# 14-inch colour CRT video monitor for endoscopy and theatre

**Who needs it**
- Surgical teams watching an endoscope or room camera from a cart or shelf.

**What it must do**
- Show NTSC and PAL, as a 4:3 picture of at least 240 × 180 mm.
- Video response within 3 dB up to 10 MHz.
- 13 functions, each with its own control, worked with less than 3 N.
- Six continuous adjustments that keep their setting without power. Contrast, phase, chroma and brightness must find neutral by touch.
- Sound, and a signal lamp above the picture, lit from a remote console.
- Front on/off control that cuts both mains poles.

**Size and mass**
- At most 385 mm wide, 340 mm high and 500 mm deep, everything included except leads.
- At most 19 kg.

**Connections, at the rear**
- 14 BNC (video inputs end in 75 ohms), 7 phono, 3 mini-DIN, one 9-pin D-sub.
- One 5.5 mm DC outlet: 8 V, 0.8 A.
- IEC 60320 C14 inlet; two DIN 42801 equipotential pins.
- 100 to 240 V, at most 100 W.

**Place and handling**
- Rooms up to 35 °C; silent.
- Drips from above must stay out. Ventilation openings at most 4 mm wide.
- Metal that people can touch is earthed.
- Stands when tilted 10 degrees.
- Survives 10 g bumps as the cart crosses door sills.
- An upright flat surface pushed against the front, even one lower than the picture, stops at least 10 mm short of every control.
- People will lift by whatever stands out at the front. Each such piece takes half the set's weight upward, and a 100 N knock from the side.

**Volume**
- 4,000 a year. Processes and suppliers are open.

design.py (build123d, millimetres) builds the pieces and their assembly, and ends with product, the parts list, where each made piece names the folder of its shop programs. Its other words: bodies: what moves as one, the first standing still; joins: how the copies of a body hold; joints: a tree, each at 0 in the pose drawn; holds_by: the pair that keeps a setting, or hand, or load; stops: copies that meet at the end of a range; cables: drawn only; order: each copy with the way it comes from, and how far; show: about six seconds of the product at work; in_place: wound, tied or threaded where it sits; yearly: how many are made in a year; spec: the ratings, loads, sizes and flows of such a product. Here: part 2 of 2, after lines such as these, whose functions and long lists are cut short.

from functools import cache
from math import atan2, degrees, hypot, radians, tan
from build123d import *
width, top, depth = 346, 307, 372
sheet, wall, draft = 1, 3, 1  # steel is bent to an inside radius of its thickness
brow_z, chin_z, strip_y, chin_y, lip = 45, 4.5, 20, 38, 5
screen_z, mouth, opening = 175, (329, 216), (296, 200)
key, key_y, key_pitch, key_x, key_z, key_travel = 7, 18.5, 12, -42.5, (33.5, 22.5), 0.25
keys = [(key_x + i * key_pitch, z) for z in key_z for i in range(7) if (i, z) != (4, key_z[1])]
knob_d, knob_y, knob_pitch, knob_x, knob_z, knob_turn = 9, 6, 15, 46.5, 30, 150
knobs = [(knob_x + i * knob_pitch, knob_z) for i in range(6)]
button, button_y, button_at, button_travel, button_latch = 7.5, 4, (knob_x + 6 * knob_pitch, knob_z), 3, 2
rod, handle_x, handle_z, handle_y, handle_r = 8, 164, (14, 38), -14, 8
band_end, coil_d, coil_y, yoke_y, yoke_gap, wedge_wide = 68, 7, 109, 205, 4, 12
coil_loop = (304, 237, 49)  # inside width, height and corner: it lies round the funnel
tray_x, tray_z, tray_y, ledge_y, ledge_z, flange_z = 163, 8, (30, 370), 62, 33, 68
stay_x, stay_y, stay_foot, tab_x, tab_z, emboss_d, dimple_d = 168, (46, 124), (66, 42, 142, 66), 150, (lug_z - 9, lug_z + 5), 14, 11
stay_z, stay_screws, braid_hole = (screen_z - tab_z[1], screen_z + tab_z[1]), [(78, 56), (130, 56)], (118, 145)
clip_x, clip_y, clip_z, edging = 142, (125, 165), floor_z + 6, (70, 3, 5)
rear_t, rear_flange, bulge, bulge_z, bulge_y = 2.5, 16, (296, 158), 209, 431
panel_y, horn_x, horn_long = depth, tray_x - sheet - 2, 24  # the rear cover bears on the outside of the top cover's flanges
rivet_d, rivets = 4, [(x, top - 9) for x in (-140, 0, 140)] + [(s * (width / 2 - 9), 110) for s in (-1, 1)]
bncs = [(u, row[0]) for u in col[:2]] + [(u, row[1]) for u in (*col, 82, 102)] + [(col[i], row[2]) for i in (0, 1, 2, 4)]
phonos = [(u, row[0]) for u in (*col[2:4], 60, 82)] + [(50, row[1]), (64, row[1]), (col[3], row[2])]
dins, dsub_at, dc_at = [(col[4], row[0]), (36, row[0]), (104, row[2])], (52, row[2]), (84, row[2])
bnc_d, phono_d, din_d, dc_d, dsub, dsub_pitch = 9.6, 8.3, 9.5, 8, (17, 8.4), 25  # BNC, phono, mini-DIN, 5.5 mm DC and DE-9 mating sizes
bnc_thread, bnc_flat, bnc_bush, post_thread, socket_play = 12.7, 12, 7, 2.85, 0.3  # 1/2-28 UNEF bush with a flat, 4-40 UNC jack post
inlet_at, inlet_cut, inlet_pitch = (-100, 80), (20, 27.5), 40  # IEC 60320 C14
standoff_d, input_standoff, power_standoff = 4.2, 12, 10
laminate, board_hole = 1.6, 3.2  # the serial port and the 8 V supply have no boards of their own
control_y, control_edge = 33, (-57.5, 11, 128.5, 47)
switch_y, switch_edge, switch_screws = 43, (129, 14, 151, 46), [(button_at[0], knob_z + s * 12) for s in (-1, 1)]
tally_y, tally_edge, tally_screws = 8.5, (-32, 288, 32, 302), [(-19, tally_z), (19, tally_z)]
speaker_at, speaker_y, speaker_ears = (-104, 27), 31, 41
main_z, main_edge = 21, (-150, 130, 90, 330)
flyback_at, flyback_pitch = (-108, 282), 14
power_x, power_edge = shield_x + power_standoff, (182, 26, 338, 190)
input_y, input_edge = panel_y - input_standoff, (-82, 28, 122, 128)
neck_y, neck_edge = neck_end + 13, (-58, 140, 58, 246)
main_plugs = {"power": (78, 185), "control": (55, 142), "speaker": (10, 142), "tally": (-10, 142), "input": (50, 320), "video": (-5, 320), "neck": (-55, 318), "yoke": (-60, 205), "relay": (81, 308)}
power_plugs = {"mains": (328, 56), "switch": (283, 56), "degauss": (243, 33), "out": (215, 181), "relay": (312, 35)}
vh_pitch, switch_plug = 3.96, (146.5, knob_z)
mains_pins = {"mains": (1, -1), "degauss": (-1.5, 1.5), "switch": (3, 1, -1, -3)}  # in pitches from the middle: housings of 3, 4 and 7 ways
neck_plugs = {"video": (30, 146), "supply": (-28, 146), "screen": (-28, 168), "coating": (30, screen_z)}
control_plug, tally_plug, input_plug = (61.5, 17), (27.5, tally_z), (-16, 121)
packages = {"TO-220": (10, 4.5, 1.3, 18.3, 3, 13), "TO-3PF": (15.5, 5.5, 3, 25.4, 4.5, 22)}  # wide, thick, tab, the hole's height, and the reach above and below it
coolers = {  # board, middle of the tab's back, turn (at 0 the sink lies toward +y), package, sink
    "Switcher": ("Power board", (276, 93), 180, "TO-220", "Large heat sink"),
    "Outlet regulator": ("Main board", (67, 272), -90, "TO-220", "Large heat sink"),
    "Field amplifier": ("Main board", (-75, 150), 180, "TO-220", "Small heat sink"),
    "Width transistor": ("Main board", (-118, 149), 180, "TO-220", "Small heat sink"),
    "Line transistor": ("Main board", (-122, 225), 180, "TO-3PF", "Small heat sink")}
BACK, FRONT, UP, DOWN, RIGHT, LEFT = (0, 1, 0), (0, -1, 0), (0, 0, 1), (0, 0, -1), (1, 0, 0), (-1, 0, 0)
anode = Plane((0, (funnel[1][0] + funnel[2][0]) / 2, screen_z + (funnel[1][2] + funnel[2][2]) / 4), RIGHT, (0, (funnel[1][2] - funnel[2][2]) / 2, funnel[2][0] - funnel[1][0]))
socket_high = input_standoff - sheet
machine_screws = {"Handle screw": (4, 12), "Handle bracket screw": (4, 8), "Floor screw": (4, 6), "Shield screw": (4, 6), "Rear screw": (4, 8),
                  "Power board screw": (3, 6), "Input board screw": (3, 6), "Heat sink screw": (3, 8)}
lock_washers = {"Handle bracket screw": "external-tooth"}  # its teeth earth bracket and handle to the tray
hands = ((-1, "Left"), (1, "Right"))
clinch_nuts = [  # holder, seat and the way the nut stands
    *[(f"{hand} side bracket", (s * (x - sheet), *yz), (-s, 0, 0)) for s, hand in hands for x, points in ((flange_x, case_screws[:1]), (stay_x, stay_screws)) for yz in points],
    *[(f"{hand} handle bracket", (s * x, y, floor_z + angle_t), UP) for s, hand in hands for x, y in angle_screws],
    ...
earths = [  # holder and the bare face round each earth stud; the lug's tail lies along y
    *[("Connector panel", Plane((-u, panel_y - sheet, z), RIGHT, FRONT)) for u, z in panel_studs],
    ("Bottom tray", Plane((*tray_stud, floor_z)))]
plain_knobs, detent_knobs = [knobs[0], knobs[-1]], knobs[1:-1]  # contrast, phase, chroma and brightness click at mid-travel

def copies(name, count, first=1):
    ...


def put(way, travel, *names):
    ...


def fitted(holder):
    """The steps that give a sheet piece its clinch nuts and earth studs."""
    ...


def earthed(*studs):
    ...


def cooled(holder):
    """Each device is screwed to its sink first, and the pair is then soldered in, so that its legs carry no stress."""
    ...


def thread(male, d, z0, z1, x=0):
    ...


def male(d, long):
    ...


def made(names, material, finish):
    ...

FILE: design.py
def unit(names, bought, finish, material, grams=None, **more):
    return {name: {"bought": bought, "finish": finish, "material": material, **({"grams": grams} if grams else {}), **more} for name in names.split(", ")}

def lead(d, finish, *points):
    """A lead through (x, y, z) points; the first and last carry its direction."""
    (a, way_a), *middle, (b, way_b) = points
    path = [a, *middle, b]
    ways = [way_a] + [[(q - p) / hypot(*(v - u for u, v in zip(before, after))) for p, q in zip(before, after)] for before, after in zip(path, path[2:])] + [way_b]
    return {"d": d, "finish": finish, "through": [["cabinet", list(p), list(w)] for p, w in zip(path, ways)]}


def on_main(plug):
    return (*main_plugs[plug], main_z + laminate), DOWN


def on_power(plug, way, along=0, up=0):
    return (power_x + laminate, power_plugs[plug][0] + along * vh_pitch, power_plugs[plug][1] + up * vh_pitch), way


def on_upright(y, xz, way):
    return (xz[0], y, xz[1]), way


def on_lug(i, arriving=True):
    face = earths[i][1]
    return tuple(face.from_local_coords((0, 14, 0.8))), tuple(face.y_dir * (-1 if arriving else 1))


paint, plastic, dark = "#d9d8d0 paint", "#d9d8d0 plastic", "#6f747a plastic"
earth_green, braid = "#9bc42a plastic", [(stay_x - sheet, *braid_hole), (131, 142, 134), (91, 160, 109)]
key_numbers = range(1, len(keys) + 1)
pots = {i: (f"{kind}-{n}", f"{kind} shaft-{n}") for kind, points in (("Potentiometer", plain_knobs), ("Detent potentiometer", detent_knobs))
        for n, xz in enumerate(points, 1) for i in [knobs.index(xz) + 1]}  # case and shaft, by knob
sink_copies = copies("Large heat sink", 2) + copies("Small heat sink", 3)
sink_threads = [{"male": False, "d": 3, "pitch": 0.5, "from": [0, 0, package[3]], "to": [0, 4, package[3]]} for package in packages.values()]
sockets = copies("BNC socket", len(bncs)) + copies("Phono socket", len(phonos)) + copies("Mini-DIN socket", len(dins)) + ["DC socket-1", "Serial socket-1"]
inlet_x, inlet_end, cores = -inlet_at[0], panel_y - 24, ((1, "brown plastic"), (-1, "blue plastic"))

product = {
    "name": "14-inch colour CRT video monitor",
    "yearly": 4000,
    "pieces": {
        **made("Bezel", "ABS V0", plastic), **made("Rear cover", "ABS V0", plastic), **made("Main bracket", "ABS V0", "black plastic"),
        **made("Top cover", "steel DC01", paint), **made("Bottom tray", "steel DC01", "#9a9da0 paint"),
        **made("Connector panel, Power shield, Left side bracket, Right side bracket, Left handle bracket, Right handle bracket", "galvanised steel DX51D", "zinc steel"),
        **made("Guard handle", "mild steel S235", "chrome"), **made("Tally lens", "PC", "clear"),
        **made("Control label", "PC", "#b9bcbd plastic"), **made("Speaker cloth", "felt", "#b9bcbd felt"), **made("Yoke wedge", "rubber CR", "black rubber"),
        **made("Tally cushion", "foam", "white foam"),
        **made("Key, Knob", "ABS", dark), **made("Power button", "ABS V0", dark),
        **made("Main board, Power board, Input board, Neck board, Control board, Switch board", "FR4", "green plastic"), **made("Tally board", "FR4", "white plastic"),
        **unit("Picture tube", "colour picture tube 14-inch, 90 degrees, banded", "#343c3b plastic", "glass", 8200),
        **unit("Tube band", "colour picture tube 14-inch, 90 degrees, banded", "zinc steel", "steel", 500),
        **unit("Degaussing coil", "degaussing coil 230 V, 15 ohm, taped", "black plastic", "copper", 250), **unit("Coil tie", "nylon stand-off cable tie 3 mm, 8 mm spacer", "white plastic", "PA6", 0.4),
        **unit("Deflection yoke", "deflection yoke, line 2.2 mH, field 14 ohm, with neck clamp and magnet rings", "copper", "copper", 750),  # copper and ferrite on a plastic liner
        **unit("Anode cap", "anode cap 30 kV", "#8c2f25 rubber", "silicone", 12),  # its barb is a pair of steel spring hooks
        **unit("Tube socket", "picture tube socket with spark gaps and focus terminal", "white plastic", "PBT-GF30 V0", 15),
        **unit("Flyback transformer", "flyback transformer 115 V to 24 kV, with 180 V, heater and 25 V pulse taps, focus and screen trimmers", "black plastic", "PBT-GF30 V0", 380),
        **unit("Speaker", "speaker 70 x 28, 32 ohm 1 W, shielded", "blackened steel", "steel", 45),  # its rim is a soft gasket
        **unit("Key switch, Key plunger", "tactile switch 6 x 6 x 7.3, square plunger, 2.6 N", "black plastic", "PA6"),
        **unit("Potentiometer, Potentiometer shaft", "potentiometer 9 mm 10k, flatted shaft, 300 degrees", "black plastic", "PA6"),

        **unit("Detent potentiometer, Detent potentiometer shaft", "potentiometer 9 mm 10k with centre detent, flatted shaft, 300 degrees", "black plastic", "PA6"),
        **{name: {"bought": bought, "finish": "black plastic", "material": "epoxy", "grams": grams} for name, bought, grams in (
            ("Switcher", "TOP227Y off-line switcher, TO-220, loses 6 W", 2), ("Outlet regulator", "L7808 regulator, TO-220, loses 5.6 W", 2),
            ("Field amplifier", "TDA8172 field amplifier, TO-220-7, loses 2.8 W", 2), ("Width transistor", "TIP122 transistor, TO-220, loses 1.5 W", 2),
            ("Line transistor", "BU508AF transistor, isolated TO-3PF, loses 2 W", 6))},
        **unit("Large heat sink", "board heat sink 60 x 20 x 36, 6 K/W, tapped M3", "black", "aluminium", threads=sink_threads),
        **unit("Small heat sink", "board heat sink 32 x 14 x 30, 13 K/W, tapped M3", "black", "aluminium", threads=sink_threads),
        **unit("Mains switch, Mains switch stem", "latching push switch, two-pole, 250 V 5 A, 78 A inrush", "black plastic", "PA6 V0"),
        **unit("BNC socket", "BNC bulkhead board socket 75 ohm, 1/2-28 bush", "nickel", "brass", 12, threads=[thread(True, bnc_thread, socket_high + bnc_bush, socket_high)]),
        **unit("BNC nut", "serrated panel nut 1/2-28 UNEF", "nickel", "brass", threads=[thread(False, bnc_thread, 0, 3)]),
        **unit("Jack post", "D-sub jack post 4-40 UNC", "nickel", "brass", threads=male(post_thread, 6)), **unit("Phono socket", "phono board socket", "nickel", "brass", 3),
        **unit("Mini-DIN socket", "mini-DIN board socket", "black plastic", "PA6", 3), **unit("DC socket", "DC board socket 5.5 mm", "black plastic", "PA6", 2),
        **unit("Serial socket", "D-sub 9 board socket with 4-40 inserts", "nickel", "steel", 8, threads=[thread(False, post_thread, socket_high, socket_high - 7, s * dsub_pitch / 2) for s in (-1, 1)]),
        **unit("Mains inlet", "mains inlet IEC 60320 C14, 250 V 10 A", "black plastic", "PA6 V0", 12),
        **unit("Earth terminal", "equipotential pin DIN 42801 M6", "nickel", "brass", 9, threads=male(6, 10)),
        **unit("Terminal washer", "serrated lock washer DIN 6798 A6.4", "zinc steel", "steel"), **unit("Earth washer", "serrated lock washer DIN 6798 A4.3", "zinc steel", "steel"),
        **unit("Earth lug", "ring terminal M4", "tin", "copper", 0.5), **unit("Push rivet", "nylon push rivet 4 mm", "white plastic", "PA6", 0.2),
        **unit("Cable clip", "self-adhesive nylon cable clip 20 x 20", "white plastic", "PA6"), **unit("Edge guard", "nylon clip-on edging for 1 mm sheet", "black plastic", "PA6"),
        **unit("Handle sleeve", "steel spacer 6 x 4.2 x 3", "zinc steel", "steel"),
        **unit("Case screw", "claw-head case screw M4x6, cross recess", "nickel", "steel", 2.5, threads=male(4, 6)),  # its claws, not drawn, bite through the paint and earth the cover
        **unit("Side bracket screw", "binding-head screw M4x6 with serrated face, cross recess", "zinc steel", "steel", threads=male(4, 6)),
        **{name: {"bought": f"pan screw M{d}x{long} with captive {lock_washers.get(name, 'spring')} washer", "finish": "zinc steel", "material": "steel", "threads": male(d, long - d / 5)}
           for name, (d, long) in machine_screws.items()},
        **{name: {"bought": size} for name, size in {
            "Terminal nut": "ISO4032 M6", "Earth stud": "STUD M4x8", "Earth nut": "ISO4032 M4", "Clinch nut": "CLINCH M4", "Inlet nut": "CLINCH M3",
            "Input standoff": f"STANDOFF M3x{input_standoff}", "Power standoff": f"STANDOFF M3x{power_standoff}", "Foot": f"FOOT 20x{tray_z}", "Tube screw": "TAPPING 4.8x19",
            "Tally screw": "TAPPING 2.9x6.5", "Inlet screw": "ISO10642 M3x8",
            **dict.fromkeys(("Bezel screw", "Main board screw", "Flyback screw", "Bracket screw"), "TAPPING 2.9x9.5")}.items()},
    },
    "bodies": {"cabinet": [], "button": ["Power button-1", "Mains switch stem-1"],
               **{f"key {i}": [f"Key-{i}", f"Key plunger-{i}"] for i in key_numbers},
               **{f"knob {i}": [f"Knob-{i}", shaft] for i, (_, shaft) in sorted(pots.items())}},
    "joins": [
        # Keys, knobs and button are pressed on crush ribs, and their flanges keep them in the bezel
        ["Power button-1", "Mains switch stem-1", "press"], ["Mains switch-1", "Switch board-1", "solder"],
        *[j for i in key_numbers for j in ([f"Key-{i}", f"Key plunger-{i}", "press"], [f"Key switch-{i}", "Control board-1", "solder"])],
        *[j for i, (case, shaft) in pots.items() for j in ([f"Knob-{i}", shaft, "press"], [case, "Control board-1", "solder"])],
        *[[c, f"{coolers[name][0]}-1", "solder"] for name, sink in zip(coolers, sink_copies) for c in (f"{name}-1", sink)],
        *[[s, "Input board-1", "solder"] for s in sockets],
        ["Flyback transformer-1", "Main board-1", "solder"], ["Tube socket-1", "Neck board-1", "solder"],
        ["Tube socket-1", "Picture tube-1", "press"],  # its sprung contacts grip the tube's pins
        ["Deflection yoke-1", "Picture tube-1", "clamp"], ["Anode cap-1", "Picture tube-1", "snap"],
        *[[f"Coil tie-{i}", other, "tie"] for i in range(1, 5) for other in ("Degaussing coil-1", f"{'Left' if i < 3 else 'Right'} side bracket-1")],
        *[[w, "Picture tube-1", "glue"] for w in copies("Yoke wedge", 3)],
        ["Control label-1", "Bezel-1", "glue"], ["Speaker cloth-1", "Bezel-1", "glue"], ["Tally cushion-1", "Tally board-1", "glue"],
        *[[c, "Bottom tray-1", "glue"] for c in copies("Foot", 4) + copies("Cable clip", 2)], *[[c, "Power shield-1", "clamp"] for c in copies("Edge guard", 2)],
        # Standoffs, studs and nuts are self-clinching: the sheet flows into a groove under a knurl
        *[[c, "Connector panel-1", "press"] for c in copies("Input standoff", 6) + copies("Inlet nut", 2)], *[[c, "Power shield-1", "press"] for c in copies("Power standoff", 6)],
        *[[f"{name}-{i}", f"{holder}-1", "press"] for name, places in (("Clinch nut", clinch_nuts), ("Earth stud", earths)) for i, (holder, *_) in enumerate(places, 1)],
        *[[r, "Top cover-1", "snap"] for r in copies("Push rivet", len(rivets))],
    ],
    "joints": [  # the return springs, the latch and the outer stops lie inside the bought switches and potentiometers
        {"name": "power", "type": "slide", "on": "cabinet", "moves": "button", "at": [button_at[0], strip_y, button_at[1]], "axis": BACK, "range": [0, button_travel],
         "holds_by": ["Mains switch-1", "Mains switch stem-1"]},  # latches on one press, and its spring returns it on the next
        *[{"name": f"key {i}", "type": "slide", "on": "cabinet", "moves": f"key {i}", "at": [x, strip_y, z], "axis": BACK, "range": [0, key_travel]} for i, (x, z) in enumerate(keys, 1)],
        *[{"name": f"knob {i}", "type": "hinge", "on": "cabinet", "moves": f"knob {i}", "at": [x, strip_y, z], "axis": BACK, "range": [-knob_turn, knob_turn],
           "holds_by": list(pots[i])} for i, (x, z) in enumerate(knobs, 1)],
    ],
    "stops": [{"joint": "power", "at": button_travel, "between": ["Mains switch stem-1", "Mains switch-1"]},
              *[{"joint": f"key {i}", "at": key_travel, "between": [f"Key plunger-{i}", f"Key switch-{i}"]} for i in key_numbers]],
    "cables": [
        *[lead(2.4, colour, ((inlet_x - 2, inlet_end - 2, inlet_at[1] - s * 7), FRONT), (112, 349 + s * 2, 72), (138, 342, 58 + s * 4), on_power("mains", LEFT, 0, s))
          for s, colour in cores],  # IEC 60320: seen from outside with the earth pin up, line is the left pin, here the lower one
        lead(2.4, earth_green, ((inlet_x + 2, inlet_end, inlet_at[1]), RIGHT), (120, 352, 92), on_lug(0)),
        lead(2.4, earth_green, on_lug(1, False), (142, 364, 58), (148, 367, 26), on_lug(2)),
        *[lead(2.4, "brown plastic" if pin > 0 else "blue plastic", on_upright(switch_y + laminate, (switch_plug[0], switch_plug[1] + pin * vh_pitch), BACK),
               *[(clip_x + 1.5 * (abs(pin) - 2), y, clip_z + (1.5 if pin > 0 else -1.5)) for y in (112, *clip_y, 180)], (152 + abs(pin), 255, 36 + 2 * pin), on_power("switch", LEFT, 0, pin))
          for pin in mains_pins["switch"]],
        *[lead(2.4, "black plastic", ((98 + pin * 3, coil_y + coil_d / 2, screen_z - (coil_loop[1] + coil_d) / 2), BACK), (138 + pin * 2, 165, 40), on_power("degauss", LEFT, pin, 0))
          for pin in mains_pins["degauss"]],
        lead(5, "white plastic", on_power("out", RIGHT), (128, 205, 202), (100, 200, 196), (92, 190, 90), on_main("power")),
        lead(3, "white plastic", on_power("relay", RIGHT), (132, 342, 34), (100, 346, 34), (84, 325, 48), on_main("relay")),
        lead(4, "grey plastic", on_upright(control_y + laminate, control_plug, BACK), (58, 100, 36), on_main("control")),
        *[lead(1.5, colour, ((speaker_at[0] + 20, speaker_y + laminate, speaker_at[1] + s * 4), BACK), (-40, 105, 36 + s * 2),
               ((main_plugs["speaker"][0] + s * 1.25, *on_main("speaker")[0][1:]), DOWN)) for s, colour in ((1, "red plastic"), (-1, "black plastic"))],
        lead(2, "grey plastic", on_upright(tally_y + laminate, tally_plug, BACK), (27, 13, 300), (26, 22, 302), (20, 65, 302.4), (5, 108, 303), (-50, 135, 292), (-115, 170, 258), (-125, 175, 150), (-80, 170, 72), on_main("tally")),
        lead(5, "grey plastic", on_upright(input_y - laminate, (-input_plug[0], input_plug[1]), FRONT), (45, 325, 85), on_main("input")),
        lead(4, "grey plastic", on_upright(neck_y, neck_plugs["video"], FRONT), (15, 345, 142), (0, 324, 100), on_main("video")),
        lead(4, "white plastic", on_upright(neck_y, neck_plugs["supply"], FRONT), (-40, 340, 140), on_main("neck")),
        lead(2.5, "orange plastic", ((flyback_at[0] - 24, flyback_at[1] + 8, main_z + laminate + 62), UP), (-90, 335, 155), on_upright(neck_y, neck_plugs["screen"], BACK)),
        lead(3.5, "red plastic", ((flyback_at[0] - 24, flyback_at[1] - 8, main_z + laminate + 62), UP), (-100, 330, 175), (-50, 374, 180), ((-17.5, 378, screen_z + 4), RIGHT)),  # focus
        # A braid, hooked into both side brackets, earths the tube's outer coating, and returns its charge to the neck board; its tension spring is not drawn
        lead(2, "tin", ((-braid[0][0], *braid[0][1:]), RIGHT), *[(-x, y, z) for x, y, z in braid[1:]], (0, 165, 94), *braid[:0:-1], (braid[0], RIGHT)),
        lead(2.4, "black plastic", ((0, 165, 94), BACK), (45, 230, 100), (48, 330, 165), on_upright(neck_y, neck_plugs["coating"], BACK)),
        lead(5, "white plastic", ((-22, yoke_y + 42, screen_z + 50), LEFT), (-75, 240, 185), (-70, 215, 90), on_main("yoke")),
        lead(4.5, "red plastic", ((*flyback_at, main_z + laminate + 82), UP), (-95, 235, 240), (-40, 175, 285), (tuple(anode.from_local_coords((-5, 0, 9))), RIGHT)),
    ],
    "order": [
        {"put": ["Bezel-1"]},
        put(FRONT, 10, "Control label-1", "Speaker cloth-1", copies("Guard handle", 2)),
        put(BACK, 70, copies("Handle sleeve", 4), "Tally lens-1", "Speaker-1"),
        *[step for _, hand in hands for step in ({"group": f"{hand} angle", "steps": fitted(f"{hand} handle bracket")}, put(BACK, 70, f"@{hand} angle"))],
        put(BACK, 60, copies("Handle screw", 4)),
        {"group": "tally", "steps": [{"put": ["Tally board-1"]}, put(FRONT, 10, "Tally cushion-1")]}, put(BACK, 60, "@tally"), put(BACK, 60, copies("Tally screw", 2)),
        {"group": "controls", "steps": [{"put": ["Control board-1"]},
                                        *[put(FRONT, 10, f"Key switch-{i}", f"Key plunger-{i}") for i in key_numbers],
                                        *[put(FRONT, 10, *pot) for pot in pots.values()],
                                        put(FRONT, 10, copies("Key", len(keys)), copies("Knob", len(knobs)))]},
        put(BACK, 100, "@controls"), put(BACK, 60, copies("Bezel screw", 7)),
        {"group": "switch", "steps": [{"put": ["Switch board-1"]}, put(FRONT, 10, "Mains switch-1", "Mains switch stem-1"), put(FRONT, 10, "Power button-1")]},
        put(BACK, 110, "@switch"), put(BACK, 60, copies("Bezel screw", 2, 8)),
        put(BACK, 90, "Picture tube-1", "Tube band-1"),
        *[step for _, hand in hands for step in ({"group": f"{hand} stay", "steps": fitted(f"{hand} side bracket")}, put(BACK, 90, f"@{hand} stay"))],
        put(BACK, 90, copies("Tube screw", 4)),
        put(BACK, 320, "Degaussing coil-1"), {"put": copies("Coil tie", 4), "in_place": "tied"},
        put(BACK, 190, copies("Yoke wedge", 3)), put(BACK, 190, "Deflection yoke-1"),  # the wedges are pushed home and glued once the yoke is set
        {"group": "base", "steps": [
            *fitted("Bottom tray"), put(DOWN, 10, copies("Foot", 4)), put(UP, 60, "Main bracket-1", copies("Cable clip", 2)), put(DOWN, 15, copies("Bracket screw", 4)),
            {"group": "main", "steps": [{"put": ["Main board-1"]}, put(UP, 10, "Flyback transformer-1"), put(DOWN, 15, copies("Flyback screw", 2)), *cooled("Main board")]},
            put(UP, 50, "@main"), put(UP, 50, copies("Main board screw", 9))]},
        put(BACK, 360, "@base"), put(DOWN, 15, copies("Handle bracket screw", 4)),
        put(LEFT, 15, copies("Side bracket screw", 2)), put(RIGHT, 15, copies("Side bracket screw", 2, 3)),
        {"group": "supply", "steps": [*fitted("Power shield"), put(LEFT, 15, copies("Power standoff", 6)), put(UP, 10, "Edge guard-1"), put(BACK, 10, "Edge guard-2"),
                                      {"group": "converter", "steps": [{"put": ["Power board-1"]}, *cooled("Power board")]},
                                      put(RIGHT, 30, "@converter"), put(RIGHT, 20, copies("Power board screw", 6))]},
        put(BACK, 210, "@supply"), put(DOWN, 15, copies("Floor screw", 3)),
        {"group": "panel", "steps": [
            *fitted("Connector panel"), *earthed(1, 2), put(FRONT, 10, copies("Inlet nut", 2)), put(BACK, 15, copies("Input standoff", 6), copies("Earth terminal", 2)),
            put(BACK, 35, "Mains inlet-1"), put(BACK, 15, copies("Inlet screw", 2)), put(FRONT, 30, copies("Terminal washer", 2)), put(FRONT, 30, copies("Terminal nut", 2)),
            {"group": "inputs", "steps": [{"put": ["Input board-1"]}, put(BACK, 10, sockets)]},
            put(FRONT, 40, "@inputs"), put(BACK, 25, copies("BNC nut", len(bncs)), copies("Jack post", 2)), put(FRONT, 20, copies("Input board screw", 6))]},
        put(BACK, 50, "@panel"), put(DOWN, 15, copies("Floor screw", 3, 4)), put(BACK, 15, "Shield screw-1"), *earthed(3),
        {"group": "neck", "steps": [{"put": ["Neck board-1"]}, put(FRONT, 10, "Tube socket-1")]},
        put(BACK, 30, "@neck"), put(tuple(anode.z_dir), 40, "Anode cap-1"),
        {"group": "covers", "steps": [{"put": ["Top cover-1"]}, put(BACK, 30, "Rear cover-1"), put(BACK, 15, copies("Push rivet", len(rivets)))]},
        put(BACK, 350, "@covers"),
        put(LEFT, 15, copies("Case screw", 3)), put(RIGHT, 15, copies("Case screw", 3, 4)), put(BACK, 15, copies("Rear screw", 4)),
    ],
    "show": [{"move": {"power": button_travel}, "seconds": 0.5}, {"move": {"power": button_latch}, "seconds": 0.3}, {"light": True, "seconds": 0.8},
             {"move": {"key 1": key_travel}, "seconds": 0.4}, {"move": {"key 1": 0}, "seconds": 0.4},
             {"move": {"knob 2": knob_turn, "knob 5": -knob_turn}, "seconds": 1.5}, {"move": {"knob 2": 0, "knob 5": 0, "knob 6": 90}, "seconds": 1.3},
             {"move": {"power": button_travel}, "seconds": 0.3}, {"light": False, "seconds": 0.1}, {"move": {"power": 0}, "seconds": 0.4}],
    "spec": {  # the supply is 100 to 240 V
             "volts": 230, "watts": 80, "hot": {"Flyback transformer-1": 75}, "size": [width, bulge_y - handle_y + rod / 2, top], "grams": 16700,
             "loads": [{"on": handle, "newtons": 80, "way": UP, "at": [s * handle_x, handle_y / 2, handle_z[1]]} for s, handle in zip((-1, 1), copies("Guard handle", 2))]
             + [{"on": "Guard handle-1", "newtons": 100, "way": RIGHT, "at": [-handle_x, handle_y, sum(handle_z) / 2]}]},  # the set lifted by its handles, and a knock from the side
}
